People on outings want photos of themselves from further away than an arm's length, without carrying a bag. They need a folding pocket camera quadcopter, flown from a phone over Wi-Fi, that opens by hand and lands on floors or short grass. They will crash it and squeeze it into pockets, and children will prod the camera.

We mould small toy parts and are moving into finished products. Our tools open in one straight pull, without side cores, and small bores come out within +0.03/−0.04 mm. Assembly is by hand.

It must take the cell that we already sell with its USB charger: 50 × 17 × 7 mm plus a 2 mm protection board on one end, 13 g, 3.7 V, 500 mAh, with a keyed two-pole plug of 2 mm pitch. The user takes it out to charge it, without tools.

| Need | Target or limit |
|---|---|
| Volume | 200,000 a year |
| Packed size | 150 × 75 × 25 mm at most |
| Flying mass, with cell | 80 g at most |
| Flight on one charge | 0.11 h, at a mean draw of 14 W |
| Lift on a half-charged cell | at least 1.3 times the weight |
| Picture | VGA, aimed by hand from level to at least 15° down |
| Radio range, open air | 50 m |
| Brief knock at a rotor, from above, from below or against its open position | 10 N |
| Thumb on the roof | 25 N |
| Finger on the camera | 15 N |
| Use | dry, 0 to 40 °C |
| Factory cost, with cell | 12 US dollars at most |

---

The cell sets the energy. It holds 3.7 V × 0.5 Ah = 1.85 Wh, and the flight needs 14 W × 0.11 h = 1.54 Wh, or 83 % of it. I aim for 72 g rather than the 80 g allowed, so each rotor carries 18 g in hover. Small propellers and small motors waste most of what they are given, so I want the largest, slowest propeller that will fold into a pocket.

**A slow propeller in a flat arm**

The cost limit rules out brushless motors with four three-phase drivers. I take coreless brushed motors, 7 × 16 mm, 0.63 ohm, 65,000 rpm free at 3.7 V, which give 0.53 mN m per ampere above 0.15 A idle. One transistor drives each.

The simple layout stands the motor upright with the propeller on its shaft. A 16 mm can, a 1 mm cap and 5 mm of blade depth make 22 mm, which might just fit under a roof in 25 mm. Power rules it out. A 66 mm propeller needs about 1.2 mN m in hover at 12,000 rpm. Direct drive would draw 1.2/0.53 + 0.15 = 2.4 A, over the motor's 1.6 A rating, and about 5 W per motor, or 20 W in all. Through a reduction of 2.78 the same rotor takes about 1.1 A and 2.7 W, or 11 W for four. That leaves room in 14 W for the electronics and the cell's own loss.

So the motor lies along the arm, and a 9-tooth pinion of module 0.4 drives a 25-tooth crown wheel. I prefer this to bevel gears because the pinion's position along its axis hardly changes the mesh, and the can is only bedded in silicone. The pod is then 6.8 mm high.

At full throttle a half-charged cell sags to 3.8 − 6.5 × 0.07 = 3.35 V. Each motor draws 1.5 A and gives (1.5 − 0.15) × 0.53 × 2.78 × 0.88 = 1.75 mN m at the rotor, inside the rated 1.9. I estimate 15,000 rpm and 27 g of lift there, still to be tested. The controller's limit of 3.3 A per motor allows 4 mN m for a moment.

The rotor shaft is hardened 420 stainless, 1.47 mm, in two sintered bushes of 1.5 mm bore. The crown wheel is cupped over the lower bush, which saves height. Its hub carries the lift to the upper bush. A flange below takes the push when a propeller is changed.

**Two arms in each recess**

The hinges stand 95.2 mm apart lengthwise and an arm reaches 51.5 mm, so two arms are longer than the gap between them. A body stretched to the full 150 mm would let them lie end to end. Their rotors would then be about 28 mm apart on one line, and two 66 mm propellers at the same height would collide. They have to lie side by side anyway, so I keep the body short. The front arm folds first, through 129°, and lies deeper. The rear arm folds through 116° outside it. Folded, the rear pods stand a little beyond the body, and the width over them is 68 mm.

Open, the arms point 24° ahead of and behind sideways. The body's corner is then 34.8 mm from the rotor axis, so a 33 mm blade radius leaves under 2 mm of air. A larger propeller would need a longer arm.

**Holding an arm with plastic alone**

Metal pins and springs would add eight parts to buy and fit. Instead each arm turns on a 3.6 mm post moulded under the roof, with a screw from below that also closes the shells. The barrel bears on the post for 7.7 mm with 0.15 mm of play, which lets the rotor move 0.15/7.7 × 41.5 = 0.8 mm up or down. A moulded finger hangs from the roof and drops off either end of a land on the barrel. It bends 0.5 mm to cross the land, a strain of about 1.4 % in the front fingers, which ABS springs back from. It stays bent by 0.3 mm at rest, though, and what creep leaves of its hold must be tested. I estimate 30 mN m to fold an arm, or 0.7 N at the pod. The rotor's peak reaction is 4 mN m, so flight won't fold it, but a crash from ahead folds a front arm, and one from behind a rear arm.

The open stop is the end of the nose or tail wall, only 5 to 6 mm from the hinge. A 10 N knock at the rotor becomes 10 × 41.5/5.5 = 75 N there. I thicken the wall's foot to about 2 mm with a block up to 7 mm above the belly, and tie it to the hinge pad with a sill.

The arm is symmetrical, so one arm tool and one cover tool serve all four corners. This is the largest tooling saving in the design.

**Cell, boards and air**

The height adds up from the belly: 1.0 mm door, 0.7 mm rails, 7 mm cell, 1.4 mm to swell and 0.9 mm bay roof. The flight board lies at 15.3 mm with the power switch on it, and the domed roof peaks at 22.5 mm. The power button is a tongue cut in that roof. The video board lies in the nose, with slots below it and notches into the arm recesses. Its aerial is a quarter-wave wire.

The motor leads run in a groove round the hinge post, then through a slack loop and a fork to keyed 3.5 A plugs. The battery plug is rated 9 A, and the controller caps the four motors at 8.5 A. The plug pair lifts out with the cell. The camera's ribbon has a slack fold for the tilt.

**Making and assembling it**

At this volume every plastic part is injection moulded. Shells, door, camera block and arms are ABS with walls of about 1 mm. Lamp lenses are clear PC, propellers tough PP, pinions PA6 and crown wheels acetal. With no side cores allowed, the shells part at 9.8 mm, through the centres of the camera and lamps, and each arm parts through the motor's axis. Shafts are cold headed and knurled, then hardened and ground. Motors, bushes, camera, switch, connectors and screws are bought.

Everything drops into the upturned top shell: lenses, lamps, boards, camera, then arms and plugs. The bottom shell closes it with eight screws. Propellers press on next, each hand on its own diagonal, and pull off for replacement. The cell and its door go in last.

**Against the brief**

- Volume: not shown. The moulds need no side cores, but cavities for 800,000 arms a year and hands for assembly must be worked out.
- Packed size: met, 134 × 68 × 22.5 mm, within 150 × 75 × 25.
- Mass: 72 g is an aim, under 80. The parts' weights must be added up.
- Flight and draw: to be tested. The sums give 0.11 h at 14 W.
- Lift: to be tested. The estimate is 4 × 27/72 = 1.5 times the weight.
- Cell: fits, 17 × 52 mm in a bay of 18 × 53. It comes out through a door with a fingernail catch. The cell's maker must still confirm that its plug and protection board carry the 9 A that I assume.
- Picture: met, 0.3 MP, with tilt from 0 to 20°.
- Range: to be tested.
- Landing: the belly is flat for floors. Blades turn 13 mm above it, so short grass must be tested and may call for feet.
- Rotor knocks: to be tested. The short stop lever is the weak spot. The stress in wall and post must be worked out before tooling.
- Roof: to be tested.
- Camera: to be tested. An off-centre 15 N can put about 34 MPa in a pin, close to what ABS bears, and the pin's sharp root adds a notch. The pins must get thicker.
- Dry use, 0 to 40 °C: to be tested.
- Cost: not costed. Brushed motors, moulded hinges and one arm for four corners serve it. Quotes must be added up against the 12 dollars.

Some weaknesses stay open. The blades are 0.85 to 1 mm thick so that they fill in the mould, which costs lift. The cooling slots let in dust and hair, and may need a mesh. In the battery door, slots 3 mm wide would let a key in the same pocket pierce the cell. A door key is about 2 mm thick, so I make them 0.8 mm wide. Sixteen of them open 145 mm², where eight wide ones would open 260, so the cell's cooling needs testing. At the largest bore, the 0.03 mm press of the bushes falls to nothing, so their grip needs testing. At the smallest, a bush stretches the ABS round it by 0.03 + 0.04 = 0.07 mm on 2.5 mm, or 2.8 %, past its yield at about 2 %, and might crack it in time. The seats must change, perhaps to crush ribs, and be tested. On pinions and wheels the same press would fail at both ends: at the smallest bore, a pinion would be stretched by 0.03 + 0.04 = 0.07 mm on its 1 mm shaft, or 7 %, and might split. Their bores are therefore 0.04 mm wider than the shafts, so that even the smallest passes the plain shaft. Knurls 0.1 mm wider than the shafts do the gripping. Across the largest bore they bite by 0.1 − 0.07 = 0.03 mm, across the smallest by 0.1 mm. Grip and splitting need testing at both ends of the range. The emergency stop runs through the app and controller. If the controller hung, the blades would turn on beside someone's fingers, so the flight board carries a separate watchdog chip. When the flight loop hasn't signalled to it for 0.1 s, it resets the controller, and a resistor at each transistor's gate then switches that motor off. All four stay off until the user starts them again. The chip adds a little cost.

design.py (build123d, millimetres) builds the pieces and their assembly, and ends with product, the parts list, where each made piece names the folder of its shop programs. Its other words: bodies: what moves as one, the first standing still; joins: how the copies of a body hold; joints: a tree, each at 0 in the pose drawn; stops: copies that meet at the end of a range; couples: gears, screws, belts and cables; followers: pushed along until they touch; cables: drawn only; order: each copy with the way it comes from, and how far; show: about six seconds of the product at work; limbs: a latch, tab or flap that bends as part of its piece; yearly: how many are made in a year; spec: the ratings, loads, sizes and flows of such a product; drives: what moves each axis; tools: tool points with their payload; balances: it walks, flies, swims or balances; tolerances: datums, sizes and fits that matter, by piece. Part 1 of 2:

FILE: design.py
"""Folding pocket camera quadcopter: two shells, four geared arms on hand-folded hinges, a tilting camera."""
import math
from functools import cache

from build123d import *


# ---- Body. The nose is toward -y, the craft's left toward +x.
WALL, RIB_T = 1.0, 0.9
DRAFT, INNER_DRAFT = 1.0, 0.6
SEAM = 9.8  # where the shells meet
ROOF_TOP, ROOF_R, ROOF_Y = 22.5, 500, 5  # the roof is a sphere with its crown at this y
NOSE_Y, NOSE_R, NOSE_TURN, CHEEK_R = 66.6, 90, 9, 35  # nose and tail: a flat arc that runs into two cheeks
CORNER_X, WAIST_X = 32.5, 31.9
SIDE_BEVEL = (1.1, 1.0)  # width, drop
NOSE_BEVELS = [(0, 0.5, 0.5), (9.7, 0.5, 0.5), (13.4, 3.0, 2.9), (23, 2.5, 2.3), (33.5, 0.8, 1.1)]  # x, width, drop
TAIL_BEVELS = [(0, 0.9, 0.9), (9.7, 0.9, 0.9), (13.4, 1.8, 1.8), (23, 1.0, 1.0), (33.5, 2.0, 2.0)]
LIP = [(-45.6, 17.7), (0, 18.8), (43, 18.1), (49.5, 16.2), (50.3, 13)]  # lower edge of the roof's side: y, z
GROOVE = [(0, -54.8), (4, -51.6), (31, -47.3)]  # moulded panel line behind the brow
GROOVE_W, GROOVE_DEEP = 0.4, 0.2
KEEL_X, RECESS_Y, RECESS_R, RECESS_KINK = 10.3, 43, 9, 24.5  # the recesses that take the folded arms
TRAY_EDGE = [(13.5, 25), (24, 40), (40, 45.4)]  # outline of the floor plate beside the keel
TRAY_RIM, TROUGH_END = 1.9, 22.5
BUTTRESS_Y, BUTTRESS_L = 22, 6  # between keel and rim
BELLY_X, BELLY_Y, BELLY_RISE = (14.5, 24), (46, 62), 2  # flat under the keel, rising to the corners
BUTTON_Y, BUTTON_D, BUTTON_SLOT, BUTTON_BRIDGE, BUTTON_TAIL = 26.4, 12, 0.6, 5, 1.3  # the button is a tongue of the roof, over the switch
SHELL_SCREWS = [(x, y) for x in (-12.3, 12.3) for y in (-60.3, 60.3)]
BOSS_D, SOCKET_DEEP, SLIP = 3.5, 0.6, 0.1  # each post enters a socket of the other shell
SHELL_SCREW, BOARD_SCREW, ARM_SCREW, POD_SCREW = (1.7, 6), (1.4, 4), (1.2, 5), (1.2, 4)  # diameter, length
PILOT = 0.8  # of the screw's diameter
# Air for the video board comes in by slots in the belly and leaves by notches in the front walls of the recesses
INLETS, INLET_PITCH, INLET, INLET_Y = 6, 3, (1.5, 9), -52
OUTLET_TURNS, OUTLET_W, OUTLET_TOP = (40, 60, 80), 1.6, 16
FORK_AT, FORK_TIP, FORK_SLOT = (14.2, 48.5), 6.4, (1.6, 9.4)  # a fork at each corner keeps the leads off the posts; its slot's width and top

# ---- Fold hinges
HINGE_X, HINGE_Y, SPLAY = 28.5, 47.6, 24
FRONT_FOLD, REAR_FOLD = 129, 116  # the front arm folds first and deeper
BARREL_R, BARREL_Z = 4.6, (4.0, 13.1)
HINGE_PLAY, END_PLAY = 0.15, 0.1
POST_SHOULDER_D, POST_FLAT = 6.4, 1.5  # the flat makes room for the detent
POST_D, SPIGOT_D, SPIGOT_TOP, HINGE_SEAT = 3.6, 5.5, 5.0, 3.5  # the barrel runs on the post for all its height over the spigot
STOP_X, STOP_TOP = 30.4, 7  # a block thickens the foot of each open stop: its inner face, which leaves the folded arm's leads their way, and its top
LEAD_GROOVE, LEAD_TOP, LEAD_NOTCH, LEAD_D = (2.8, 3.7), 6.1, 3.6, 0.8  # the motor's leads lie in a groove round the bearing, with a notch in front and behind
# The detent: a finger from the roof climbs a ramp on to the land at the barrel's back, and drops off its other end
DETENT_R, DETENT_FLOOR, DETENT_Z, DETENT_TOP = 4.1, 3.6, 7.2, 8.6  # radii of the free nose and of the relief; the finger's tip and the land's top
DETENT_LAND, DETENT_SLOPE, DETENT_LOAD = 120, 35, 5.5  # degrees: the land, the slope of its ramps, and how far the nose stays up them at either stop
RELIEF_END = 2.2  # where the relief runs out into the arm's flanks
FINGER_TIP_T, FINGER_CHEEK, FINGER_LEAD_IN, FINGER_BEND = 1.2, 0.7, 0.35, 5  # the last in degrees
FINGER_ROOT = (2.6, 6, 1.1)  # width of its face and of its back, and depth of its cheeks
FINGER_T = {-1: 1.6, 1: 1.9}  # at the root; the rear fingers are longer, and so thicker
FINGER_PAD, FINGER_PAD_AT, FINGER_PAD_T = (10.6, 11), (26.3, 49.1), 0.6  # the roof is thickened at each finger's root, out to the walls

# ---- Arms. x runs from the hinge to the rotor, z is the body's.
ARM_L, ARM_Z, ARM_WALL, ROOT_WALL = 41.5, 6.8, 1.0, 1.2
SHOULDER = [(4.4, 13.1), (5.9, 9.6)]
ROOT_END, ROOT_TOP, ROOT_CHAMFER, ROOT_BLEND, ROOT_ROOM = 13.4, 11.8, (1.9, 2.2), 1.2, 3.9
TUBE_END, TUBE_W, TUBE_H, TUBE_R = 31.8, 8.9, 9.2, 3.7
VENT_FIRST, VENT_PITCH, VENTS, VENT_W, VENT_SPAN = 15.9, 2.8, 6, 1.2, (0.75, 3.2)  # through both halves, to cool the motor
POD = [(-9.8, 4.45), (-5.5, 6.8), (2.4, 6.9), (10, 1.3)]  # half outline about the rotor axis
POD_Z, POD_ROOM_R, POD_STEP = (2.4, 9.2), 5.9, (6.0, 7.2, 3.3)
HOOD = (35.8, 39.8, 2.3)  # ridge, foot, half width at the top
COLLAR_D, COLLAR_TOP = 4.2, 11.6
TAB_FRONT, TAB_START, TAB_SCREW_X, TIP_SCREW_X = 5.3, 10.6, 12.3, ARM_L + 7.7
TAB_SEAT, TIP_SEAT, SEAT_T, SCREW_ROOM = 3.4, 3.8, 0.9, 0.5
KEY_AT, KEY, KEY_TURN, KEY_DEEP, SOCKET_TOP = (35.5, 4.6), (2, 1.1), 25, 1.4, 6  # keys and a deep socket make the halves bend as one
ARM_BOSSES = [(TAB_SCREW_X, 3.0, TAB_SEAT, ARM_SCREW), (TIP_SCREW_X, 2.9, TIP_SEAT, POD_SCREW)]  # x, diameter, the head's seat, the screw

# ---- Rotor drives
MOTOR_D, MOTOR_L, MOTOR_FRONT, MOTOR_NOSE, MOTOR_SHAFT_D, MOTOR_SHAFT_L = 7, 16, 31, 2.5, 1, 6
MOTOR_PLAY = 0.04  # for the silicone adhesive that keeps the can from turning, hot or cold
MODULE, PINION_TEETH, CROWN_TEETH, PRESSURE_ANGLE, ADDENDUM, DEDENDUM = 0.4, 9, 25, 20, 0.9, 1.25
PINION_L, PINION_END = 2.4, MOTOR_FRONT + MOTOR_SHAFT_L  # pressed on until it is flush with the shaft's end
# Radius, and the crown tooth's thickness there at its tip, middle and root; the mesh is greased and has 0.08 of backlash
CROWN_TOOTH = [(4.5, 0.22, 0.29, 0.6), (4.7, 0.32, 0.45, 0.7), (5.0, 0.28, 0.57, 0.88), (5.6, 0.14, 0.64, 1.1)]
CROWN_ADDENDUM, CROWN_WEB, CROWN_CUP_R, CROWN_HUB_D, GEAR_FLOOR = 0.35, 0.8, 2.5, 3.3, 3.35
CROWN_DISH = (3.4, 0.4)  # radius and depth: the gate's vestige lies in it, clear of the pod's floor
BUSH_D, BUSH_BORE, BUSH_L, BUSH_CHAMFER, BUSH_Z = 2.5, 1.5, 2, 0.1, (3.4, 8.2)
SHAFT_D, SHAFT_L, SHAFT_Z, SHAFT_CHAMFER = BUSH_BORE - 0.03, 12.5, 3.7, 0.15
SHAFT_FLANGE = (2.4, 0.4)  # under the wheel: it takes the push and the pull of a change of propeller to the bushes
WHEEL_SEAT_D, PROP_SEAT_D = 1.6, 1.2
PRESS = 0.03
KNURL_BORE, KNURL = 0.04, 0.1  # how much wider than their shafts the bores of pinion and wheel are, and the knurls that bite in them, drawn plain over their crests
BORE_BAND = [-0.04, 0.03]  # the moulder holds every press bore to this
ROTOR_PLAY = (0.18, 0.02)  # under the flange and over the wheel, which the lift holds against the upper bush
CROWN_HUB_Z = (BUSH_Z[0] + BUSH_L + ROTOR_PLAY[0] + SHAFT_FLANGE[1], BUSH_Z[1] - ROTOR_PLAY[1])

# ---- Propellers
PROP_TOP, HUB_D, HUB_L = 17.7, 3.2, 5.7
HUB_FLARE, HUB_VENT_D = (4.2, 2.4), 0.7  # diameter under the blades, and how far down it runs out; the hole in the top
PROP_PRESS, PROP_GRIP = 0.07, 1.5  # the bore is so tight, for this length only: some 30 N draw the propeller, and a strike slips it before a tooth breaks
BLADE_T = (1.2, 1.0, 0.85)  # at the hub, at the widest chord and at the tip: the melt needs 0.7
BLADE_EDGE, NOSE_L, TAIL_L = 0.25, 1.3, 1.2  # the land on each edge, and the lengths of the round nose and of the thinning tail
SECTION = (0.42, 0.46, 0.55)  # shares of the thickness each side of the control points: the nose, the roots of nose and tail, the body
# leading edge, trailing edge, and how far each of the two lies under the top
BLADE_ROOT, BLADE_WIDE, BLADE_TIP = (2.3, -2.3, 0.6, 0.6), (2.4, -7.0, 0.55, 4.6), (2.2, -3.8, 0.55, 2.2)
PROP_R, WIDE_R, CAMBER, TIP_R = 33, 8.5, 0.26, 1.2
BLADE_BLEND = [(0, 0), (2, 0), (3.2, 0), (7, 1), (7.5, 1), (8.5, 1), (12, 1)]  # radius; 0 is the root's section, 1 the blade's
PROP_POSE = {"A": 51, "B": -45}  # A turns clockwise seen from above

# ---- Camera and lamps
CAMERA_W, CAMERA_H, CAMERA_SIDE_H, CAMERA_DEEP, CAMERA_WALL = 14.2, 9.4, 8.5, 7.5, 1.2
CAMERA_FACE, CAMERA_GAP, FRAME_W, FRAME_PROUD = -67.1, 0.45, 0.85, 0.6
TILT_BACK, TILT, TRUNNION_D, TRUNNION_END = 2.5, 20, 1.6, 9
TILT_Y = CAMERA_FACE + TILT_BACK
RING = (1.5, 0.6)  # bore and cord of the rubber ring on each pin, squeezed by a quarter in the gap beside the block
EYE_D, SENSOR_W, SENSOR_L = 5.8, 6.2, 3.5
LAMP_TURN, LAMP_L, LAMP_H, LAMP_PROUD = 24.5, 12, (2.7, 3.5), 0.6
LAMP_FLANGE, LAMP_BACK = (14, 5.2), 2.15
LED_D, LED_BACK = 3, 7.5

# ---- Battery bay for the 50 x 17 x 7 cell
CELL, CELL_Y, CELL_END = (17, 50, 7), 3.5, (2, 4.5)  # the protection board is taped to its rear end: length, height
BAY_W, BAY_L, BAY_CHAMFER, BAY_ROOF = 18.2, 53, 1.4, 0.9
CELL_PLAY, CELL_PAD_PITCH = 1.4, 36  # room to swell; two foam pads over the cell are squeezed by 30 % in it
DOOR_Y, DOOR_T, DOOR_GAP, DOOR_SLOTS, DOOR_SLOT_W, DOOR_PITCH = (-25.2, 45.4), 1.0, 0.15, 16, 0.8, 3.2  # the slots are too narrow for a key
RAIL_X, RAIL_W, RAIL_H = 7, 1.8, 0.7  # two rails stiffen the door and keep the cell back from its slots
CATCH_W, CATCH_TOP, CATCH_T, CATCH_GAP, NAIL_GAP, BARB, HOOK_W, HOOK_L = 10, 11, 1.25, 1.15, 1.0, 0.7, 8, 2
PAIR_Y = 37.5  # plug and socket lie behind the cell, each on its own leads, and lift out with it

# ---- Boards
BOARD_T, BOARD_CORNER, AERIAL_HOLE_D = 0.8, 1.5, 0.7
FLIGHT_W, FLIGHT_Y, FLIGHT_Z, FLIGHT_HOLES = 17, (-37, 56), 15.3, [(0, -33.4), (0, -11), (0, 44.5)]
VIDEO_W, VIDEO_Y, VIDEO_Z, VIDEO_HOLES = 22, (-57.4, -40.4), 13.2, [(-8.7, -54.6), (8.7, -54.6)]
BOARD_HOLE_D, BOARD_POST_D, BOARD_REST = 1.6, 3.2, (14, 0.7)  # a rib backs each end of the flight board: length, and how far in
VIDEO_REST = (6, 0.3)  # a rib backs the video board's rear edge, where its plug is pushed in: length, and how far in
SWITCH_Y, SWITCH_W, SWITCH_H, SWITCH_BODY, SWITCH_TRAVEL = BUTTON_Y + 3, 6, 4.3, 3.5, 0.25
BAROMETER_AT, FOAM_W, FOAM_T, FOAM_WINDOW, FOAM_CORNER = (-4.5, -5), 6.8, 2, 3.4, 0.6
# poles, pitch, housing's margin, width and height, pin, hole
CONNECTORS = {"Motor": (2, 1.5, 1.5, 3.5, 4.5, 0.5, 0.7), "Lamp": (4, 1.25, 1.5, 3.2, 4.2, 0.3, 0.5),
              "Link": (3, 1.25, 1.5, 3.2, 4.2, 0.3, 0.5), "Battery": (2, 2.0, 1.95, 4.5, 7.0, 0.9, 1.2)}
PLUG_GRIP = {"Motor": 1.5, "Lamp": 1.5, "Link": 1.5, "Battery": 3.5}  # how far each plug stands out of its socket
FLIGHT_SOCKETS = {"Motor": [(5.2, -34), (-5.2, -34), (5.2, 49.2), (-5.2, 49.2)], "Lamp": [(-4, -28), (0, 53.4)], "Link": [(4.6, -28)]}
BATTERY_PADS = (5.5, 35)  # where the socket's leads are soldered in
VIDEO_SOCKET, RIBBON_SOCKET, AERIAL_AT = (0, -42.3), (0, -54), (-9, -42.5)
RIBBON_POLES, RIBBON_PITCH = 16, 0.5

# name, side, end, fold, propeller
ARMS = [("front left", 1, -1, FRONT_FOLD, "A"), ("front right", -1, -1, FRONT_FOLD, "B"),
        ("rear left", 1, 1, REAR_FOLD, "B"), ("rear right", -1, 1, REAR_FOLD, "A")]

ON_BASE = (Align.CENTER, Align.CENTER, Align.MIN)
FAR = 45


def sin(angle):
    return math.sin(math.radians(angle))


def cos(angle):
    return math.cos(math.radians(angle))


def tan(angle):
    return math.tan(math.radians(angle))


def polar(r, angle):
    return Vector(r * cos(angle), r * sin(angle))


def drafted(outline, wide, narrow, angle=INNER_DRAFT):
    """The outline, true to size at height wide, drawn in toward height narrow."""
    way = Vector(0, 0, math.copysign(1, narrow - wide))
    with BuildPart() as prism:
        extrude(Pos(0, 0, wide) * outline, amount=abs(narrow - wide), dir=way)
    walls = lambda solid: [face for face in solid.faces() if abs(face.normal_at().Z) < 0.5]
    return Part([solid.draft(walls(solid), Plane((0, 0, wide), z_dir=way), angle) for solid in prism.solids()])


def peg(at, d, root, tip):
    """A drafted round boss or core pin, of diameter d at its tip."""
    radii = (d / 2 + abs(tip - root) * tan(INNER_DRAFT), d / 2)[::1 if tip > root else -1]
    with BuildPart() as cone:
        with Locations((*at, min(root, tip))):
            Cone(*radii, abs(tip - root), align=ON_BASE)
    return cone.part


def rib(at, size, root, tip, turn=0):
    """A drafted rib or pocket, of that size at its tip."""
    grow = 2 * abs(tip - root) * tan(INNER_DRAFT)
    with BuildSketch() as foot:
        with Locations(at):
            Rectangle(size[0] + grow, size[1] + grow, rotation=turn)
    return drafted(foot.sketch, root, tip)


def head_d(screw):
    return round(1.9 * screw[0], 1)


def screw_seat(at, screw, outside, seat, through):
    """Counterbore from below and clearance hole."""
    with BuildPart() as hole:
        add(peg(at, head_d(screw) + 0.3, outside, seat))
        with Locations((*at, seat)):
            Cylinder(screw[0] / 2 + 0.1, through - seat, align=ON_BASE)
    return hole.part


def pilot_hole(at, screw, mouth, floor):
    """Pilot for a thread-forming screw that comes from below, with its lead-in."""
    with BuildPart() as hole:
        with Locations((*at, mouth)):
            Cone(PILOT * screw[0] / 2, PILOT * screw[0] / 2 - (floor - mouth) * tan(INNER_DRAFT), floor - mouth, align=ON_BASE)
            Cone(screw[0] / 2, PILOT * screw[0] / 2 - 0.05, 0.3, align=ON_BASE)
    return hole.part


# ---------------------------------------------------------------- outer form of the body

CHEEK = Vector((NOSE_R - CHEEK_R) * sin(NOSE_TURN), NOSE_Y - NOSE_R + (NOSE_R - CHEEK_R) * cos(NOSE_TURN))


def end_wall(x):
    """Point and outward direction of the tail's outline at x; the nose mirrors it."""
    centre, r = (Vector(0, NOSE_Y - NOSE_R), NOSE_R) if abs(x) <= NOSE_R * sin(NOSE_TURN) else (Vector(math.copysign(CHEEK.X, x), CHEEK.Y), CHEEK_R)
    out = Vector(x - centre.X, math.sqrt(r * r - (x - centre.X) ** 2)) / r
    return centre + out * r, out


CORNER_Y = end_wall(CORNER_X)[0].Y


def roof_z(x, y):
    return ROOF_TOP - ROOF_R + math.sqrt(ROOF_R ** 2 - x * x - (y - ROOF_Y) ** 2)


@cache
def plan(inset=0):
    """Outline of the body at the seam."""
    knee = NOSE_R * sin(NOSE_TURN)
    with BuildSketch() as outline:
        with BuildLine():
            ThreePointArc(*[end_wall(x)[0] for x in (-knee, 0, knee)])
            for side in (1, -1):
                ThreePointArc(*[end_wall(side * x)[0] for x in (knee, (knee + CORNER_X) / 2, CORNER_X)])
            mirror(about=Plane.XZ)
            for side in (1, -1):
                ThreePointArc((side * CORNER_X, CORNER_Y), (side * WAIST_X, 0), (side * CORNER_X, -CORNER_Y))
        make_face()
        if inset:
            offset(amount=-inset, kind=Kind.INTERSECTION)
    return outline.sketch


@cache
def recess_plan(grow=0):
    """The two side recesses, between the keel and the hinges."""
    half = [(KEEL_X, RECESS_Y), (RECESS_KINK, RECESS_Y), (HINGE_X, HINGE_Y), (FAR, HINGE_Y)]
    with BuildSketch() as recess:
        Polygon(*[(x, -y) for x, y in half], *half[::-1], align=None)
        fillet(recess.vertices().group_by(Axis.X)[0], RECESS_R)
        if grow:
            offset(amount=grow, kind=Kind.INTERSECTION)
        mirror(about=Plane.YZ)
    return recess.sketch


@cache
def tray_cutout(grow=0):
    """What the floor plate leaves open under the folded arms."""
    (x, y), knee, end = TRAY_EDGE
    with BuildSketch() as cutout:
        with BuildLine():
            TangentArc((x, y), knee, tangent=(0, 1))
            Line(knee, end)
            mirror(about=Plane.XZ)
            Line((x, -y), (x, y))
            Line(end, (end[0], -end[1]))
        make_face()
        if grow:
            offset(amount=grow, kind=Kind.INTERSECTION)
        mirror(about=Plane.YZ)
    return cutout.sketch


@cache
def room_plans():
    """Inside of the hull, and what the roof covers beside it."""
    with BuildSketch() as hull:
        add(plan(WALL))
        add(recess_plan(WALL), mode=Mode.SUBTRACT)
    with BuildSketch() as eaves:
        add(plan(WALL))
        add(recess_plan(), mode=Mode.INTERSECT)
    return hull.sketch, eaves.sketch


@cache
def dome(inset=0):
    """All that lies under the roof's sphere."""
    r, centre = ROOF_R - inset, ROOF_TOP - ROOF_R
    edge = centre + math.sqrt(r * r - FAR * FAR)
    axle = Axis((0, ROOF_Y, centre), (1, 0, 0))
    with BuildSketch(Plane.XZ.offset(-ROOF_Y)) as section:
        with BuildLine():
            ThreePointArc((-FAR, edge), (0, centre + r), (FAR, edge))
            Polyline((FAR, edge), (FAR, -10), (-FAR, -10), (-FAR, edge))
        make_face()
    with BuildPart() as cap:
        revolve(section.sketch.rotate(axle, -10), axle, 20)
    return cap.part


def bevel_section(point, out, width, drop, inset):
    """Cross-section of what a bevel takes off the roof's edge."""
    top = point - out * width
    top = Vector(top.X, top.Y, roof_z(top.X, top.Y))
    foot = Vector(point.X, point.Y, top.Z - drop)
    along = (foot - top).normalized()
    normal = (out * drop + Vector(0, 0, width)).normalized()
    a, b = top - along * 2 - normal * inset, foot + along * 2 - normal * inset
    return Face(Wire.make_polygon([a, b, b + normal * 4, a + normal * 4]))


@cache
def bevels(inset=0):
    """Cutters for the bevel along each side, the brow, and the facets beside it."""
    cutters = []
    for side in (1, -1):
        line = [Vector(side * (WAIST_X + (CORNER_X - WAIST_X) * k * k), CORNER_Y * k) for k in (-1.05, -0.5, 0, 0.5, 1.05)]
        cutters.append(Solid.make_loft([bevel_section(p, Vector(side, 0), *SIDE_BEVEL, inset).outer_wire() for p in line]))
    for end, rows in ((-1, NOSE_BEVELS), (1, TAIL_BEVELS)):
        def wire(x, width, drop):
            point, out = end_wall(x)
            return bevel_section(Vector(point.X, end * point.Y), Vector(out.X, end * out.Y), width, drop, inset).outer_wire()

        cutters.append(Solid.make_loft([wire(x, *rows[0][1:]) for x in (-rows[2][0] + 1, 0, rows[2][0] - 1)]))
        for side in (1, -1):
            cutters.append(Solid.make_loft([wire(side * (rows[1][0] - 0.5), rows[1][1] * 0.5, rows[1][2] * 0.5), wire(side * rows[2][0], *rows[2][1:])], ruled=True))
            cutters.append(Solid.make_loft([wire(side * x, width, drop) for x, width, drop in rows[2:]]))
    return cutters


def roofed(walls, inset):
    """Upright walls, closed by the roof and its bevels."""
    with BuildPart() as solid:
        add(walls)
        add(dome(inset), mode=Mode.INTERSECT)
        for cutter in bevels(inset):
            add(cutter, mode=Mode.SUBTRACT)
    return solid.part


@cache
def top_skin(inset=0):
    return roofed(drafted(plan(inset), SEAM, ROOF_TOP + 1, DRAFT), inset)


@cache
def belly(lift=0):
    """All that lies over the underside."""
    with BuildPart() as solid:
        for plane, (flat, risen), mode in ((Plane.XZ, BELLY_X, Mode.ADD), (Plane.YZ, BELLY_Y, Mode.INTERSECT)):
            half = [(flat, lift), (risen, lift + BELLY_RISE), (2 * FAR, lift + BELLY_RISE), (2 * FAR, SEAM + 1)]
            with BuildSketch(plane):
                Polygon(*half, *[(-u, z) for u, z in half[::-1]], align=None)
            extrude(amount=2 * FAR + 1, both=True, mode=mode)
    return solid.part


@cache
def bottom_skin(inset=0):
    with BuildPart() as solid:
        add(drafted(plan(inset), SEAM, -1, DRAFT))
        add(belly(inset), mode=Mode.INTERSECT)
        add(drafted(tray_cutout(inset), -1, SEAM + 1), mode=Mode.SUBTRACT)
    return solid.part


# ---------------------------------------------------------------- features that both shells have

def arm_place(side, end):
    return Pos(side * HINGE_X, end * HINGE_Y) * Rot(0, 0, arm_heading(side, end))


def arm_heading(side, end):
    return math.degrees(math.atan2(end * sin(SPLAY), side * cos(SPLAY)))


def lamp_place(side, end):
    """Origin on the cheek's outer face, y pointing inward, x toward the corner."""
    out = Vector(side * sin(LAMP_TURN), end * cos(LAMP_TURN))
    origin = Vector(side * CHEEK.X, end * CHEEK.Y, SEAM) + out * CHEEK_R
    return Location(Plane(origin, x_dir=(side * cos(LAMP_TURN), -end * sin(LAMP_TURN), 0), z_dir=(0, 0, -side * end)))


CORNERS = [(side, end) for _, side, end, _, _ in ARMS]
CAMERA_PLACE = Pos(0, TILT_Y, SEAM)


@cache
def arm_ways(narrow):
    """Room for the four arms to swing in; its two flanks are their stops."""
    with BuildPart() as ways:
        for _, side, end, fold, _ in ARMS:
            r, way = BARREL_R + 0.02 + abs(SEAM - narrow) * tan(INNER_DRAFT), -side * end
            shut = way * fold
            with BuildSketch() as sweep:
                Polygon(polar(r, -way * 90), polar(r, -way * 90) + polar(20, 0), polar(28, shut / 2),
                        polar(r, shut + way * 90) + polar(12, shut), polar(r, shut + way * 90), (0, 0), align=None)
                Circle(r + 2 * SLIP)
            add(drafted(arm_place(side, end) * sweep.sketch, SEAM, narrow))
    return ways.part


@cache
def camera_outline(grow=0):
    """Face of the camera block: arched above and below, widest at the seam."""
    w, h, side_h = CAMERA_W / 2 + grow, CAMERA_H / 2 + grow, CAMERA_SIDE_H / 2 + grow
    with BuildSketch() as outline:
        with BuildLine():
            ThreePointArc((w - 0.1, side_h), (0, h), (0.1 - w, side_h))
            Line((w, 0), (w - 0.1, side_h))
            Line((-w, 0), (0.1 - w, side_h))
            mirror(about=Plane.XZ)
        make_face()
        fillet([v for v in outline.vertices() if abs(v.Y) > 1], max(0.7 + grow, 0.3))
    return outline.sketch


@cache
def lamp_outline(grow=0):
    half = [(LAMP_L / 2 + grow, 0), (LAMP_L / 2 + grow - 0.1, LAMP_H[1] / 2 + grow), (0.1 - LAMP_L / 2 - grow, LAMP_H[0] / 2 + grow), (-LAMP_L / 2 - grow, 0)]
    with BuildSketch() as outline:
        Polygon(*half, *[(x, -z) for x, z in half[2:0:-1]], align=None)
        fillet([v for v in outline.vertices() if abs(v.Y) > 1], 0.9 + grow)
    return outline.sketch


@cache
def windows(reach=2):
    """Openings for the camera block and the four lamp lenses."""
    with BuildPart() as cutters:
        extrude(Plane((0, CAMERA_FACE - reach, SEAM), (1, 0, 0), (0, -1, 0)) * camera_outline(CAMERA_GAP), amount=reach + 4, dir=(0, 1, 0))
        for corner in CORNERS:
            add(lamp_place(*corner) * lamp_window(reach))
    return cutters.part


@cache
def lamp_window(reach):
    with BuildPart() as window:
        extrude(Plane.XZ.offset(reach) * lamp_outline(SLIP), amount=reach + 2, dir=(0, 1, 0))
    return window.part


def camera_frame(root):
    """Half of the raised frame round the camera block."""
    with BuildPart() as frame:
        extrude(Plane((0, -NOSE_Y - 2, SEAM), (1, 0, 0), (0, -1, 0)) * camera_outline(CAMERA_GAP + FRAME_W), amount=2.8, dir=(0, 1, 0))
        add(drafted(plan(-FRAME_PROUD), SEAM, root, DRAFT), mode=Mode.INTERSECT)
    return frame.part


def cradles(root):
    """Bearings for the camera's pins, and ribs that hold the lamps and back their lenses."""
    way = math.copysign(1, root - SEAM)
    inner = CAMERA_W / 2 + CAMERA_GAP
    with BuildPart() as ribs:
        for side in (1, -1):
            add(rib((side * (inner + 1.1), TILT_Y + 0.2), (2.2, 2.8), root, SEAM))
        for side, end in CORNERS:
            place, turn = lamp_place(side, end), -side * end * LAMP_TURN
            at = [(place * Pos(0, y, 0)).position for y in (LAMP_BACK + SLIP + 2, LED_BACK - 1.6)]
            add(rib((at[0].X, at[0].Y), (WALL, 4), root, SEAM + way * (LED_D / 2 + SLIP), turn))
            add(rib((at[1].X, at[1].Y), (LED_D + 2, 1), root, SEAM, turn))
            with Locations(place * Pos(0, LED_BACK - 1.6, 0)):
                Cylinder(LED_D / 2 + 0.03, 1.6, rotation=(90, 0, 0), mode=Mode.SUBTRACT)
    return ribs.part


@cache
def tilt_bore():
    with BuildPart() as bore:
        with Locations(CAMERA_PLACE):
            Cylinder(TRUNNION_D / 2 + 0.08, 2 * (TRUNNION_END + 2 * SLIP), rotation=(0, 90, 0))
    return bore.part


@cache
def ring_lead_ins():
    """Chamfers on the cradles, down which the friction rings slide."""
    inner = CAMERA_W / 2 + CAMERA_GAP
    with BuildPart() as chamfers:
        with BuildSketch(Plane((0, TILT_Y - 1.5, SEAM), (1, 0, 0), (0, -1, 0))):
            Polygon((inner - 0.1, -0.65), (inner + 0.2, 0), (inner - 0.1, 0.65), align=None)
            mirror(about=Plane.YZ)
        extrude(amount=3.4, dir=(0, 1, 0))
    return chamfers.part


def ramp_way(turn):
    """Up a detent ramp that starts at this angle about the hinge."""
    return polar(1, turn + 90 - DETENT_SLOPE)


def finger_place(side, end, fold):
    """At the hinge, with x toward the finger: half the fold from the open barrel's back."""
    return arm_place(side, end) * Rot(0, 0, 180 - side * end * fold / 2)


def finger_root(side, end, fold):
    """Height at which the finger leaves its pad."""
    at = (finger_place(side, end, fold) * Pos(DETENT_R + FINGER_T[end] / 2, 0)).position
    return roof_z(at.X, at.Y) - WALL - FINGER_PAD_T


@cache
def detent_finger(side, end, fold):
    """Hangs from the roof and tapers to its nose, which is wider for the longer fold. It is drawn unbent, 0.3 into the ramp that it presses."""
    half = (fold - DETENT_LAND) / 2 + DETENT_LOAD
    nose = polar(DETENT_R, half)
    cheek = nose + ramp_way(half) * (FINGER_CHEEK / ramp_way(half).X)
    face, back, deep = FINGER_ROOT
    tip = lambda lead, thick: [(nose.X + lead, nose.Y), (cheek.X + lead / 2, cheek.Y), (nose.X + thick, cheek.Y)]
    root = [(nose.X - 0.1, face / 2), (nose.X + deep, back / 2), (nose.X + FINGER_T[end], back / 2)]
    with BuildPart() as finger:
        for z, edge in ((DETENT_Z, tip(FINGER_LEAD_IN, FINGER_TIP_T)), (DETENT_Z + FINGER_LEAD_IN, tip(0, FINGER_TIP_T)),
                        (DETENT_TOP + 0.1, tip(0, FINGER_TIP_T + 0.05)), (finger_root(side, end, fold) + 1, root)):
            with BuildSketch(Plane.XY.offset(z)):
                Polygon(*[(u, -v) for u, v in edge], *edge[::-1], align=None)
        loft(ruled=True)
    return finger_place(side, end, fold) * finger.part


# ---------------------------------------------------------------- top shell

@cache
def side_openings():
    """The long opening under each side of the roof."""
    with BuildPart() as openings:
        with BuildSketch(Plane.YZ.offset(HINGE_X)):
            with BuildLine():
                ThreePointArc(*LIP[:3])
                Polyline(*LIP[2:], (LIP[-1][0] + 0.1, SEAM - 1), (LIP[0][0] - 0.15, SEAM - 1), LIP[0])
            make_face()
        extrude(amount=FAR - HINGE_X, dir=(1, 0, 0))
        mirror(about=Plane.YZ)
    return openings.part


@cache
def button_slot():
    with BuildPart() as slot:
        with BuildSketch(Plane.XY.offset(ROOF_TOP - 2.5)):
            with Locations((0, BUTTON_Y)):
                Circle(BUTTON_D / 2)
                Circle(BUTTON_D / 2 - BUTTON_SLOT, mode=Mode.SUBTRACT)
                Rectangle(BUTTON_BRIDGE, BUTTON_D, align=(Align.CENTER, Align.MAX), mode=Mode.SUBTRACT)
            neck = BUTTON_Y - math.sqrt(BUTTON_D ** 2 - BUTTON_BRIDGE ** 2) / 2
            with Locations(*[(side * (BUTTON_BRIDGE + BUTTON_SLOT) / 2, neck + (BUTTON_SLOT - BUTTON_TAIL) / 2) for side in (1, -1)]):
                SlotOverall(BUTTON_TAIL + BUTTON_SLOT + 0.2, BUTTON_SLOT, rotation=90)
        extrude(amount=3)
    return slot.part


@cache
def roof_groove():
    line = [(-x, y) for x, y in GROOVE[:0:-1]] + GROOVE
    with BuildPart() as groove:
        with BuildSketch(Plane.XY.offset(SEAM)):
            Polygon(*[(x, y - GROOVE_W / 2) for x, y in line], *[(x, y + GROOVE_W / 2) for x, y in line[::-1]], align=None)
        extrude(amount=ROOF_TOP)
        add(dome(GROOVE_DEEP), mode=Mode.SUBTRACT)
    return groove.part


@cache
def air_outlets():
    """Notches in the round corner of each recess's front wall."""
    with BuildPart() as notches:
        for side in (1, -1):
            for turn in OUTLET_TURNS:
                out = polar(RECESS_R + WALL / 2, turn)
                add(rib((side * (KEEL_X + RECESS_R - out.X), RECESS_R - RECESS_Y - out.Y), (2 * WALL, OUTLET_W), SEAM - 1, OUTLET_TOP, side * turn))
    return notches.part


def tilted(back, up):
    """Where a point of the camera block lies (y, z) when it looks down."""
    return TILT_Y + back * cos(TILT) - up * sin(TILT), SEAM + up * cos(TILT) + back * sin(TILT)


CAMERA_HEEL = CAMERA_DEEP - TILT_BACK
CAMERA_HEEL_H = CAMERA_H / 2 - CAMERA_HEEL * tan(INNER_DRAFT)
HINGES = [(side * HINGE_X, end * HINGE_Y) for side, end in CORNERS]
SHELL_SEAT = SEAM - SOCKET_DEEP - WALL


@cache
def hinge_posts():
    """Each barrel turns on a post and bears up against its round shoulder."""
    with BuildSketch() as shoulder:
        Circle(POST_SHOULDER_D / 2)
        with Locations((POST_FLAT, 0)):
            Rectangle(POST_SHOULDER_D, POST_SHOULDER_D, align=(Align.MIN, Align.CENTER), mode=Mode.SUBTRACT)
    with BuildPart() as posts:
        for side, end in CORNERS:
            add(rib((side * FINGER_PAD_AT[0], end * FINGER_PAD_AT[1]), FINGER_PAD, ROOF_TOP, SEAM))
        add(dome(WALL + FINGER_PAD_T), mode=Mode.SUBTRACT)
        for at, (_, side, end, fold, _) in zip(HINGES, ARMS):
            add(drafted(finger_place(side, end, fold) * shoulder.sketch, ROOF_TOP, BARREL_Z[1] + END_PLAY))
            add(peg(at, POST_D, ROOF_TOP, SPIGOT_TOP - SOCKET_DEEP))
            add(detent_finger(side, end, fold))
    return posts.part


@cache
def lead_forks():
    """The leads are pressed into these before the shells are closed."""
    with BuildPart() as forks:
        for side, end in CORNERS:
            at = (side * FORK_AT[0], end * FORK_AT[1])
            add(rib(at, (FORK_SLOT[0] + 2 * RIB_T, RIB_T), ROOF_TOP, FORK_TIP))
            add(rib(at, (FORK_SLOT[0] - 0.05, 2 * WALL), FORK_TIP, FORK_SLOT[1]), mode=Mode.SUBTRACT)
    return forks.part


@cache
def roof_fittings():
    """Posts, bosses, ribs and fingers under the roof."""
    with BuildPart() as fittings:
        add(hinge_posts())
        add(lead_forks())
        for at in SHELL_SCREWS:
            add(peg(at, BOSS_D, ROOF_TOP, SEAM - SOCKET_DEEP))
        for holes, z in ((FLIGHT_HOLES, FLIGHT_Z), (VIDEO_HOLES, VIDEO_Z)):
            for at in holes:
                add(peg(at, BOARD_POST_D, ROOF_TOP, z + BOARD_T))
        for y in (FLIGHT_Y[0] + BOARD_REST[1], FLIGHT_Y[1] - BOARD_REST[1]):
            add(rib((0, y), (BOARD_REST[0], RIB_T), ROOF_TOP, FLIGHT_Z + BOARD_T))
        add(rib((VIDEO_SOCKET[0], VIDEO_Y[1] - VIDEO_REST[1]), (VIDEO_REST[0], RIB_T), ROOF_TOP, VIDEO_Z + BOARD_T))
        add(peg((0, SWITCH_Y), 2.4, ROOF_TOP, FLIGHT_Z + BOARD_T + SWITCH_H + 0.1))
        stop_y, stop_z = tilted(CAMERA_HEEL - 1.5, CAMERA_HEEL_H + 0.02)
        add(rib((0, stop_y - 0.5), (4, 1), ROOF_TOP, stop_z))
        add(cradles(ROOF_TOP))
        add(dome(WALL / 2), mode=Mode.INTERSECT)
        for cutter in bevels(WALL / 2):
            add(cutter, mode=Mode.SUBTRACT)
    return fittings.part


@cache
def make_top_shell():
    with BuildPart() as shell:
        add(top_skin())
        add(camera_frame(ROOF_TOP))
        for room in room_plans():
            add(roofed(drafted(room, SEAM, ROOF_TOP + 1), WALL), mode=Mode.SUBTRACT)
        add(side_openings(), mode=Mode.SUBTRACT)
        add(arm_ways(BARREL_Z[1] + 3 * END_PLAY), mode=Mode.SUBTRACT)
        add(windows(), mode=Mode.SUBTRACT)
        add(air_outlets(), mode=Mode.SUBTRACT)
        add(roof_fittings())
        add(tilt_bore(), mode=Mode.SUBTRACT)
        add(ring_lead_ins(), mode=Mode.SUBTRACT)
        for at in HINGES:
            add(pilot_hole(at, SHELL_SCREW, SPIGOT_TOP - SOCKET_DEEP, roof_z(*at) - 2), mode=Mode.SUBTRACT)
        for at in SHELL_SCREWS:
            add(pilot_hole(at, SHELL_SCREW, SEAM - SOCKET_DEEP, roof_z(*at) - 1.8), mode=Mode.SUBTRACT)
        for holes, z in ((FLIGHT_HOLES, FLIGHT_Z), (VIDEO_HOLES, VIDEO_Z)):
            for at in holes:
                add(pilot_hole(at, BOARD_SCREW, z + BOARD_T, roof_z(*at) - 0.9), mode=Mode.SUBTRACT)
        add(button_slot(), mode=Mode.SUBTRACT)
        add(roof_groove(), mode=Mode.SUBTRACT)
    return shell.part


# ---------------------------------------------------------------- bottom shell and battery door

BAY_Y = CELL_Y + CELL_END[0] / 2
BAY_END = BAY_Y + BAY_L / 2
CELL_Z = DOOR_T + RAIL_H
BAY_TOP = CELL_Z + CELL[2] + CELL_PLAY


@cache
def recess_space():
    """The recesses, down to the rim of the floor plate."""
    with BuildPart() as space:
        add(drafted(recess_plan(), SEAM, 0))
        add(belly(TRAY_RIM), mode=Mode.INTERSECT)
    return space.part


@cache
def floor_rooms():
    """Inside of the hull, and the troughs between keel and rim."""
    hull, eaves = room_plans()
    with BuildSketch() as troughs:
        add(eaves)
        add(tray_cutout(WALL), mode=Mode.SUBTRACT)
        Rectangle(2 * TROUGH_END, 4 * FAR, mode=Mode.INTERSECT)
    with BuildPart() as rooms:
        add(drafted(hull, SEAM, 0))
        add(drafted(troughs.sketch, SEAM, 0))
        add(belly(WALL), mode=Mode.INTERSECT)
    return rooms.part


@cache
def underside_hollows():
    """Battery bay with notches for the door's rails and the cell's leads, door opening, air inlets and screw seats."""
    with BuildPart() as hollows:
        add(rib((0, BAY_Y), (BAY_W - 0.2, BAY_L), 0, BAY_TOP))
        chamfer(hollows.edges().filter_by(Axis.Y).group_by(Axis.Z)[-1], BAY_CHAMFER)
        for side in (1, -1):
            add(rib((side * (RAIL_X + 0.2), BAY_END), (3.4, 2 * WALL + 0.4), 0, CELL_Z + CELL_END[1] + 0.6))
        for k in range(INLETS):
            add(rib(((k - (INLETS - 1) / 2) * INLET_PITCH, INLET_Y), INLET, 0, WALL + BELLY_RISE))
        with Locations((0, sum(DOOR_Y) / 2, 0)):
            Box(BAY_W + 0.1, DOOR_Y[1] - DOOR_Y[0], DOOR_T + 0.05, align=ON_BASE)
        for at in HINGES:
            add(screw_seat(at, SHELL_SCREW, 0, HINGE_SEAT, SPIGOT_TOP - SOCKET_DEEP))
        for at in SHELL_SCREWS:
            add(screw_seat(at, SHELL_SCREW, 0, SHELL_SEAT, SEAM - SOCKET_DEEP))
    return hollows.part


@cache
def stop_blocks():
    """Back the wall's end that stops each open arm; a sill under the arm ties each to its hinge's pad."""
    with BuildPart() as blocks:
        for inner, top in ((STOP_X, STOP_TOP), (HINGE_X, BARREL_Z[0] - 2 * END_PLAY)):
            with BuildSketch() as corners:
                add(plan(WALL / 2))
                Rectangle(2 * inner, 4 * FAR, mode=Mode.SUBTRACT)
                Rectangle(2 * FAR, 2 * HINGE_Y, mode=Mode.SUBTRACT)
            add(drafted(corners.sketch, BELLY_RISE + WALL / 2, top))
    return blocks.part


@cache
def floor_fittings():
    """What stands on the floor plate."""
    with BuildPart() as fittings:
        add(rib((0, BAY_Y), (2 * KEEL_X - WALL, BAY_L + 2 * WALL), 0, SEAM))
        for x, y in HINGES:
            add(peg((x - math.copysign(0.8, x), y), 2 * BARREL_R - 1, 0, BARREL_Z[0] - END_PLAY))
            add(peg((x, y), SPIGOT_D, BARREL_Z[0] - 1, SPIGOT_TOP))
        for at in SHELL_SCREWS:
            add(peg(at, BOSS_D + SLIP + 2 * RIB_T, 0, SEAM))
        add(rib((0, TILT_Y + CAMERA_HEEL - 0.5), (3, 1), 0, SEAM - CAMERA_HEEL_H - 0.03))
        add(cradles(0))
        add(belly(WALL / 2), mode=Mode.INTERSECT)
        add(rib((0, BAY_Y), (2 * (KEEL_X - WALL - SLIP), BAY_L + 2 * WALL - 0.04), SEAM, BAY_TOP + BAY_ROOF))  # the bay's roof locates the top shell's keel
        add(rib((0, SWITCH_Y), (SWITCH_W + 2, RIB_T), BAY_TOP + 0.3, FLIGHT_Z - 0.05))  # backs the board under the switch
    return fittings.part


@cache
def make_bottom_shell():
    with BuildPart() as shell:
        add(bottom_skin())
        add(camera_frame(0))
        add(recess_space(), mode=Mode.SUBTRACT)
        add(floor_rooms(), mode=Mode.SUBTRACT)
        for side in (1, -1):
            add(rib((side * (KEEL_X + TRAY_EDGE[0][0] - 0.6) / 2, BUTTRESS_Y), (TRAY_EDGE[0][0] - KEEL_X, BUTTRESS_L), WALL / 2, SEAM))
            add(rib((side * (KEEL_X + TRAY_EDGE[0][0] - 1.2) / 2, BUTTRESS_Y), (TRAY_EDGE[0][0] - KEEL_X - 1.5, BUTTRESS_L - 2.1), SEAM, WALL), mode=Mode.SUBTRACT)
        add(stop_blocks())
        add(arm_ways(BARREL_Z[0] - 2 * END_PLAY), mode=Mode.SUBTRACT)
        add(windows(), mode=Mode.SUBTRACT)
        add(floor_fittings())
        add(tilt_bore(), mode=Mode.SUBTRACT)
        add(ring_lead_ins(), mode=Mode.SUBTRACT)
        for places, d, top in ((HINGES, POST_D, SPIGOT_TOP), (SHELL_SCREWS, BOSS_D, SEAM)):
            with Locations(*[(*at, top - SOCKET_DEEP) for at in places]):
                Cone((d + SLIP) / 2, (d + SLIP) / 2 + 0.15, SOCKET_DEEP, align=ON_BASE, mode=Mode.SUBTRACT)
        add(underside_hollows(), mode=Mode.SUBTRACT)
    return shell.part


DOOR_FRONT, DOOR_REAR = DOOR_Y[0] + DOOR_GAP, DOOR_Y[1] - DOOR_GAP
CATCH_Y = DOOR_Y[1] - NAIL_GAP - CATCH_T - CATCH_GAP / 2  # middle of the loop


@cache
def catch_loop(grow):
    """Side view of the door's sprung loop: its outside, or with no grow the gap in it."""
    lean, top = CATCH_TOP * tan(INNER_DRAFT), CATCH_TOP - CATCH_T + grow
    half = CATCH_GAP / 2 + grow
    with BuildSketch(Plane.YZ) as loop:
        Polygon((CATCH_Y - half, 0), (CATCH_Y + half, 0), (CATCH_Y + half - lean, top), (CATCH_Y - half + lean, top), align=None)
        fillet(loop.vertices().group_by(Axis.Y)[-1], half - lean - 0.05)
    return loop.sketch


@cache
def make_battery_door():
    """Hooks over the floor in front; behind, a sprung loop snaps over it until a fingernail presses the loop."""
    with BuildPart() as door:
        with BuildSketch():
            with Locations((0, sum(DOOR_Y) / 2)):
                RectangleRounded(BAY_W + 0.1 - 2 * DOOR_GAP, DOOR_REAR - DOOR_FRONT, 0.6)
            with Locations((0, CELL_Y)), GridLocations(0, DOOR_PITCH, 1, DOOR_SLOTS):
                SlotOverall(11.5, DOOR_SLOT_W, mode=Mode.SUBTRACT)
            with Locations((0, CATCH_Y - CATCH_GAP / 2)):
                Rectangle(CATCH_W + 2 * WALL, 10, align=(Align.CENTER, Align.MIN), mode=Mode.SUBTRACT)
        extrude(amount=DOOR_T)
        start, end = BAY_Y - BAY_L / 2 + 0.5, DOOR_REAR - 1
        for side in (1, -1):
            add(rib((side * (RAIL_X + 0.1), (start + end) / 2), (RAIL_W, end - start), DOOR_T, CELL_Z))
        with BuildSketch(Plane.YZ):
            Polygon((DOOR_FRONT, DOOR_T), (DOOR_FRONT + 1.4, DOOR_T), (DOOR_FRONT + 1, WALL + 1.2), (DOOR_FRONT - HOOK_L, WALL + 1.2),
                    (DOOR_FRONT - HOOK_L, WALL + 0.3), (DOOR_FRONT, WALL + SLIP), align=None)
        extrude(amount=HOOK_W / 2, both=True)
        with BuildPart() as catch:
            extrude(catch_loop(CATCH_T), amount=CATCH_W / 2, both=True)
            with BuildSketch(Plane.YZ):
                leg, tip, under = DOOR_Y[1] - NAIL_GAP - 0.3, DOOR_Y[1] + BARB, WALL + SLIP
                Polygon((leg, under), (tip, under), (tip, under + 0.4), (leg, under + 3), align=None)
            extrude(amount=CATCH_W / 2, both=True)
            extrude(catch_loop(0), amount=CATCH_W, both=True, mode=Mode.SUBTRACT)
            with BuildSketch(Plane.XZ):
                lean = CATCH_TOP * tan(INNER_DRAFT)
                Polygon((-CATCH_W / 2, 0), (CATCH_W / 2, 0), (CATCH_W / 2 - lean, CATCH_TOP + 0.1), (lean - CATCH_W / 2, CATCH_TOP + 0.1), align=None)
            extrude(amount=2 * FAR, both=True, mode=Mode.INTERSECT)
    return door.part


# ---------------------------------------------------------------- arms

@cache
def pod_plan(inset=0):
    with BuildSketch() as outline:
        Polygon(*[(ARM_L + x, -y) for x, y in POD], *[(ARM_L + x, y) for x, y in POD[::-1]], align=None)
        corners = outline.vertices().group_by(Axis.X)
        fillet(corners[1] + corners[2], 4)
        fillet(outline.vertices().group_by(Axis.X)[-1], 0.8)
        if inset:
            offset(amount=-inset)
    return outline.sketch


@cache
def motor_tube(way, end):
    """Upper or lower half of the motor's housing."""
    lean = TUBE_H / 2 * tan(DRAFT)
    with BuildPart() as tube:
        with BuildSketch(Plane.YZ.offset(ROOT_END)) as section:
            Polygon((TUBE_W / 2, ARM_Z), (TUBE_W / 2 - lean, ARM_Z + way * TUBE_H / 2), (lean - TUBE_W / 2, ARM_Z + way * TUBE_H / 2), (-TUBE_W / 2, ARM_Z), align=None)
            fillet([v for v in section.vertices() if abs(v.Y - ARM_Z) > 1], TUBE_R)
        extrude(amount=end - ROOT_END, dir=(1, 0, 0))
    return tube.part


@cache
def hood(inset=0):
    """The ramp over the pinion."""
    ridge, foot, half = HOOD
    top, slope = ARM_Z + TUBE_H / 2 - inset, inset * 0.25
    with BuildPart() as ramp:
        with BuildSketch(Plane.XZ):
            Polygon((TUBE_END + 1.1 * inset, ARM_Z), (foot - slope, ARM_Z), (foot - slope - 0.05, POD_Z[1] - inset - 0.1), (ridge - slope, top - 0.1), (TUBE_END + 1.2 * inset, top - 0.1), align=None)
        extrude(amount=TUBE_W, both=True)
        with BuildSketch(Plane.YZ):
            side = [(TUBE_W / 2 - 0.1 - inset, ARM_Z), (TUBE_W / 2 - 0.2 - inset, POD_Z[1] - 0.4 * inset - 0.1), (half - 0.45 * inset, top)]
            Polygon(*side, *[(-y, z) for y, z in side[::-1]], align=None)
        extrude(amount=2 * FAR, dir=(1, 0, 0), mode=Mode.INTERSECT)
    return ramp.part


@cache
def vents():
    with BuildPart() as slots:
        with BuildSketch():
            with Locations(*[(VENT_FIRST + k * VENT_PITCH, side * sum(VENT_SPAN) / 2) for k in range(VENTS) for side in (1, -1)]):
                SlotOverall(VENT_SPAN[1] - VENT_SPAN[0], VENT_W, rotation=90)
        extrude(amount=BARREL_Z[1])
    return slots.part


@cache
def drive_room(floor):
    """Seat of the motor, notch for its nose, and the room of the gears."""
    with BuildSketch() as gears:
        with Locations((ARM_L, 0)):
            Circle(POD_ROOM_R)
        with Locations((TUBE_END + 1.1 * ARM_WALL, 0)):
            Rectangle(ARM_L - TUBE_END - 2, 2 * PINION_R + 2, align=(Align.MIN, Align.CENTER))
    with BuildPart() as room:
        add(drafted(gears.sketch, ARM_Z, floor))
        with BuildSketch(Plane.YZ.offset(MOTOR_FRONT - MOTOR_L - 0.05)):
            with Locations((0, ARM_Z)):
                Circle((MOTOR_D + MOTOR_PLAY) / 2)
        extrude(amount=MOTOR_L + SLIP)
        with Locations((TUBE_END, 0, ARM_Z)):
            Cylinder(MOTOR_NOSE / 2 + SLIP, 3, rotation=(0, 90, 0))
    return room.part

def bush_seat(mouth, floor):
    """Press seat of a bush, with its lead-in."""
    way = math.copysign(1, floor - mouth)
    r = (BUSH_D - PRESS) / 2
    with BuildPart() as seat:
        with BuildSketch(Plane.XZ):
            Polygon(*[(ARM_L + x, z) for x, z in ((0, mouth), (r + 0.15, mouth), (r, mouth + way * 0.3), (r, floor), (0, floor))], align=None)
        revolve(axis=Axis((ARM_L, 0, 0), (0, 0, 1)))
    return seat.part


@cache
def seam_keys(play):
    with BuildPart() as keys:
        for side in (1, -1):
            add(rib((KEY_AT[0], side * KEY_AT[1]), (KEY[0] + play, KEY[1] + play), ARM_Z + 0.2, ARM_Z - KEY_DEEP - 2 * play, side * KEY_TURN))
    return keys.part


@cache
def root_plan(grow, length):
    with BuildSketch() as outline:
        Circle(BARREL_R + grow)
        Rectangle(length, 2 * (BARREL_R + grow), align=(Align.MIN, Align.CENTER))
    return outline.sketch


@cache
def root_form(inset, low):
    """Barrel and root block: the outside, or with an inset the room in them."""
    (x0, z0), (x1, z1) = SHOULDER
    wide, deep = ROOT_CHAMFER
    with BuildPart() as root:
        add(drafted(root_plan(-inset, ROOT_END), low, BARREL_Z[1] - inset))
        if not inset:
            fillet(root.edges().group_by(Axis.Z)[-1].filter_by(lambda e: e.center().X < ROOT_END - 1), ROOT_BLEND / 3)
        with BuildSketch(Plane.YZ.offset(x0 - 2)) as section:
            edge = [(BARREL_R + wide - inset / 2, ROOT_TOP - 2 * deep - inset), (BARREL_R - wide - inset / 2, ROOT_TOP - inset)]
            Polygon(*edge, *[(-y, z) for y, z in edge[::-1]], (-10, 20), (10, 20), align=None)
            if not inset:
                fillet([v for v in section.vertices() if abs(v.X) < BARREL_R], ROOT_BLEND)
        crown = extrude(amount=ROOT_END, dir=(1, 0, 0), mode=Mode.PRIVATE)
        with BuildSketch(Plane.XZ):
            Polygon((x0 - inset, z0), (x1 - inset, z1), (x1 - inset + 0.1, 0), (FAR, 0), (FAR, 20), (x0 - inset, 20), align=None)
        beyond = extrude(amount=10, both=True, mode=Mode.PRIVATE)
        add(crown & beyond, mode=Mode.SUBTRACT)
    return root.part


@cache
def root_room():
    """Inside of the root block, and the groove for the leads in the barrel's foot."""
    inner, outer = LEAD_GROOVE
    with BuildPart() as room:
        add(root_form(ROOT_WALL, BARREL_Z[0]))
        add(rib((ROOT_ROOM - FAR / 2, 0), (FAR, FAR), 20, 0), mode=Mode.SUBTRACT)
        with BuildPart():
            add(peg((0, 0), 2 * outer - 0.04, BARREL_Z[0], LEAD_TOP))
            add(rib((0, 0), (2 * BARREL_R + 1, LEAD_NOTCH), BARREL_Z[0], LEAD_TOP))
            add(peg((0, 0), 2 * inner, LEAD_TOP, SPIGOT_TOP + END_PLAY), mode=Mode.SUBTRACT)
        add(rib((ROOT_END + 0.4, 0), (2.6, MOTOR_D - 0.6), BARREL_Z[0], ARM_Z + 1))
    return room.part


@cache
def detent_grooves():
    """Relief of the barrel's back, either side of the land and over it."""
    foot = 180 - DETENT_LAND / 2
    land = [polar(DETENT_R, foot) + ramp_way(foot) * k for k in (-1.3, 2)]
    end = Vector(RELIEF_END, BARREL_R)
    tangent = polar(DETENT_FLOOR, math.degrees(math.atan2(end.Y, end.X) + math.acos(DETENT_FLOOR / end.length)))
    beyond = end + (end - tangent) * 0.3
    with BuildSketch() as relief:
        with BuildLine():
            ThreePointArc(tangent, (-DETENT_FLOOR, 0), (tangent.X, -tangent.Y))
            Polyline(tangent, beyond, (-6, 6), (-6, -6), (beyond.X, -beyond.Y), (tangent.X, -tangent.Y))
        make_face()
    with BuildPart() as grooves:
        add(drafted(relief.sketch, BARREL_Z[1] + 0.1, DETENT_Z - 0.2))
        with BuildSketch():
            Polygon(*[(p.X, p.Y) for p in land], (-9, 0), *[(p.X, -p.Y) for p in land[::-1]], align=None)
        extrude(amount=DETENT_TOP, mode=Mode.SUBTRACT)
    return grooves.part


@cache
def hinge_bore():
    """Tapers as its post does, and has a lead-in at the top."""
    with BuildPart() as bore:
        add(peg((0, 0), POST_D + HINGE_PLAY, BARREL_Z[1], SPIGOT_TOP - SOCKET_DEEP))
        with Locations((0, 0, BARREL_Z[1] - 0.4)):
            Cone(POST_D / 2 + 0.1, POST_D / 2 + 0.45, 0.4, align=ON_BASE)
    return bore.part


@cache
def make_arm():
    with BuildPart() as pod:
        add(drafted(pod_plan(), ARM_Z, POD_Z[1], DRAFT))
        fillet(pod.edges().group_by(Axis.Z)[-1], 0.4)
    with BuildPart() as arm:
        add(root_form(0, BARREL_Z[0]))
        add(motor_tube(1, TUBE_END).moved(Pos(-0.3, 0, 0)))
        add(motor_tube(1, TUBE_END + 0.3))
        add(pod.part)
        add(hood())
        add(peg((ARM_L, 0), COLLAR_D, POD_Z[1] - 0.5, COLLAR_TOP))
        chamfer(arm.edges().filter_by(GeomType.CIRCLE).filter_by(lambda e: e.center().X > ARM_L - 3).group_by(Axis.Z)[-1], 0.4)
        add(root_room(), mode=Mode.SUBTRACT)
        add(drive_room(POD_Z[1] - ARM_WALL), mode=Mode.SUBTRACT)
        add(hood(ARM_WALL), mode=Mode.SUBTRACT)
        add(vents(), mode=Mode.SUBTRACT)
        add(detent_grooves(), mode=Mode.SUBTRACT)
        add(hinge_bore(), mode=Mode.SUBTRACT)
        add(bush_seat(POD_Z[1] - ARM_WALL, BUSH_Z[1] + BUSH_L), mode=Mode.SUBTRACT)
        with Locations((ARM_L, 0, BUSH_Z[1])):
            Cylinder(SHAFT_D / 2 + 0.28, COLLAR_TOP, align=ON_BASE, mode=Mode.SUBTRACT)
        add(rib((TAB_SCREW_X - 3.4, 0), (5, WALL), ROOT_TOP - 0.5, SOCKET_TOP + 2 * SLIP))  # braces the root screw's boss
        add(seam_keys(0))
        for (x, d, seat, screw), root in zip(ARM_BOSSES, (ROOT_TOP - 0.5, ARM_Z + 0.5)):
            add(peg((x, 0), d, root, seat + SEAT_T))
            add(pilot_hole((x, 0), screw, seat + SEAT_T, seat + screw[1] + SCREW_ROOM), mode=Mode.SUBTRACT)
    return arm.part


COVER_TAB_W = 2 * (BARREL_R - ROOT_WALL - SLIP)
COVER_TAB_TOP = BARREL_Z[0] + ARM_WALL


@cache
def cover_seats():
    with BuildPart() as seats:
        for x, _, seat, screw in ARM_BOSSES:
            add(screw_seat((x, 0), screw, 0, seat, seat + SEAT_T))
    return seats.part


@cache
def make_arm_cover():
    low = ARM_Z - TUBE_H / 2
    with BuildPart() as pod:
        add(drafted(pod_plan(), ARM_Z, POD_Z[0], DRAFT))
        fillet(pod.edges().group_by(Axis.Z)[0], 0.7)
        with BuildSketch(Plane.XZ):
            x0, x1, z = POD_STEP
            Polygon((ARM_L + x0, POD_Z[0]), (ARM_L + x0, 0), (2 * FAR, 0), (2 * FAR, z), (ARM_L + x1, z), align=None)
        extrude(amount=10, both=True, mode=Mode.SUBTRACT)
    with BuildPart() as cover:
        add(motor_tube(-1, TUBE_END + 0.3))
        add(pod.part)
        with BuildSketch(Plane.XZ):  # tab under the root block
            Polygon((TAB_FRONT, BARREL_Z[0]), (TAB_START - 0.6, BARREL_Z[0]), (TAB_START, low + 0.1), (ROOT_END + 0.5, low + 0.1), (ROOT_END + 0.5, SOCKET_TOP),
                    (TAB_START - 0.8, SOCKET_TOP), (TAB_START - 1.4, COVER_TAB_TOP), (TAB_FRONT, COVER_TAB_TOP), align=None)
        tab = extrude(amount=COVER_TAB_W / 2, both=True, mode=Mode.PRIVATE)
        add(tab & motor_tube(-1, TUBE_END).moved(Pos(-ROOT_END + 1, 0, 0.05)))
        add(drive_room(GEAR_FLOOR), mode=Mode.SUBTRACT)
        add(rib((ROOT_END + 0.4, 0), (2.6, MOTOR_D - 1), ARM_Z, SOCKET_TOP), mode=Mode.SUBTRACT)
        add(vents(), mode=Mode.SUBTRACT)
        add(seam_keys(SLIP), mode=Mode.SUBTRACT)
        add(peg((ARM_L, 0), COLLAR_D, POD_Z[0] + 0.5, BUSH_Z[0] + BUSH_L - 0.1))
        add(bush_seat(BUSH_Z[0] + BUSH_L - 0.1, BUSH_Z[0]), mode=Mode.SUBTRACT)
        for x, d, seat, _ in ARM_BOSSES:
            add(peg((x, 0), d + SLIP, ARM_Z, seat + SEAT_T), mode=Mode.SUBTRACT)
        add(rib((TIP_SCREW_X - 1.5, 0), (2, 2.2), ARM_Z, TIP_SEAT + SEAT_T), mode=Mode.SUBTRACT)  # no thin wall toward the gears
        add(cover_seats(), mode=Mode.SUBTRACT)
    return cover.part


# ---------------------------------------------------------------- rotor drive

PINION_R = MODULE * PINION_TEETH / 2
PINION_BASE = PINION_R * cos(PRESSURE_ANGLE)
CROWN_TIP = ARM_Z - PINION_R + CROWN_ADDENDUM
CROWN_ROOT = ARM_Z - PINION_R - DEDENDUM * MODULE
CROWN_Z = CROWN_ROOT - CROWN_WEB
RATIO = CROWN_TEETH / PINION_TEETH


def pinion_half_angle(r):
    """Half of the angle that a pinion tooth fills at radius r, in radians."""
    involute = lambda a: math.tan(a) - a
    return math.pi / 2 / PINION_TEETH + involute(math.radians(PRESSURE_ANGLE)) - involute(math.acos(min(PINION_BASE / r, 1)))
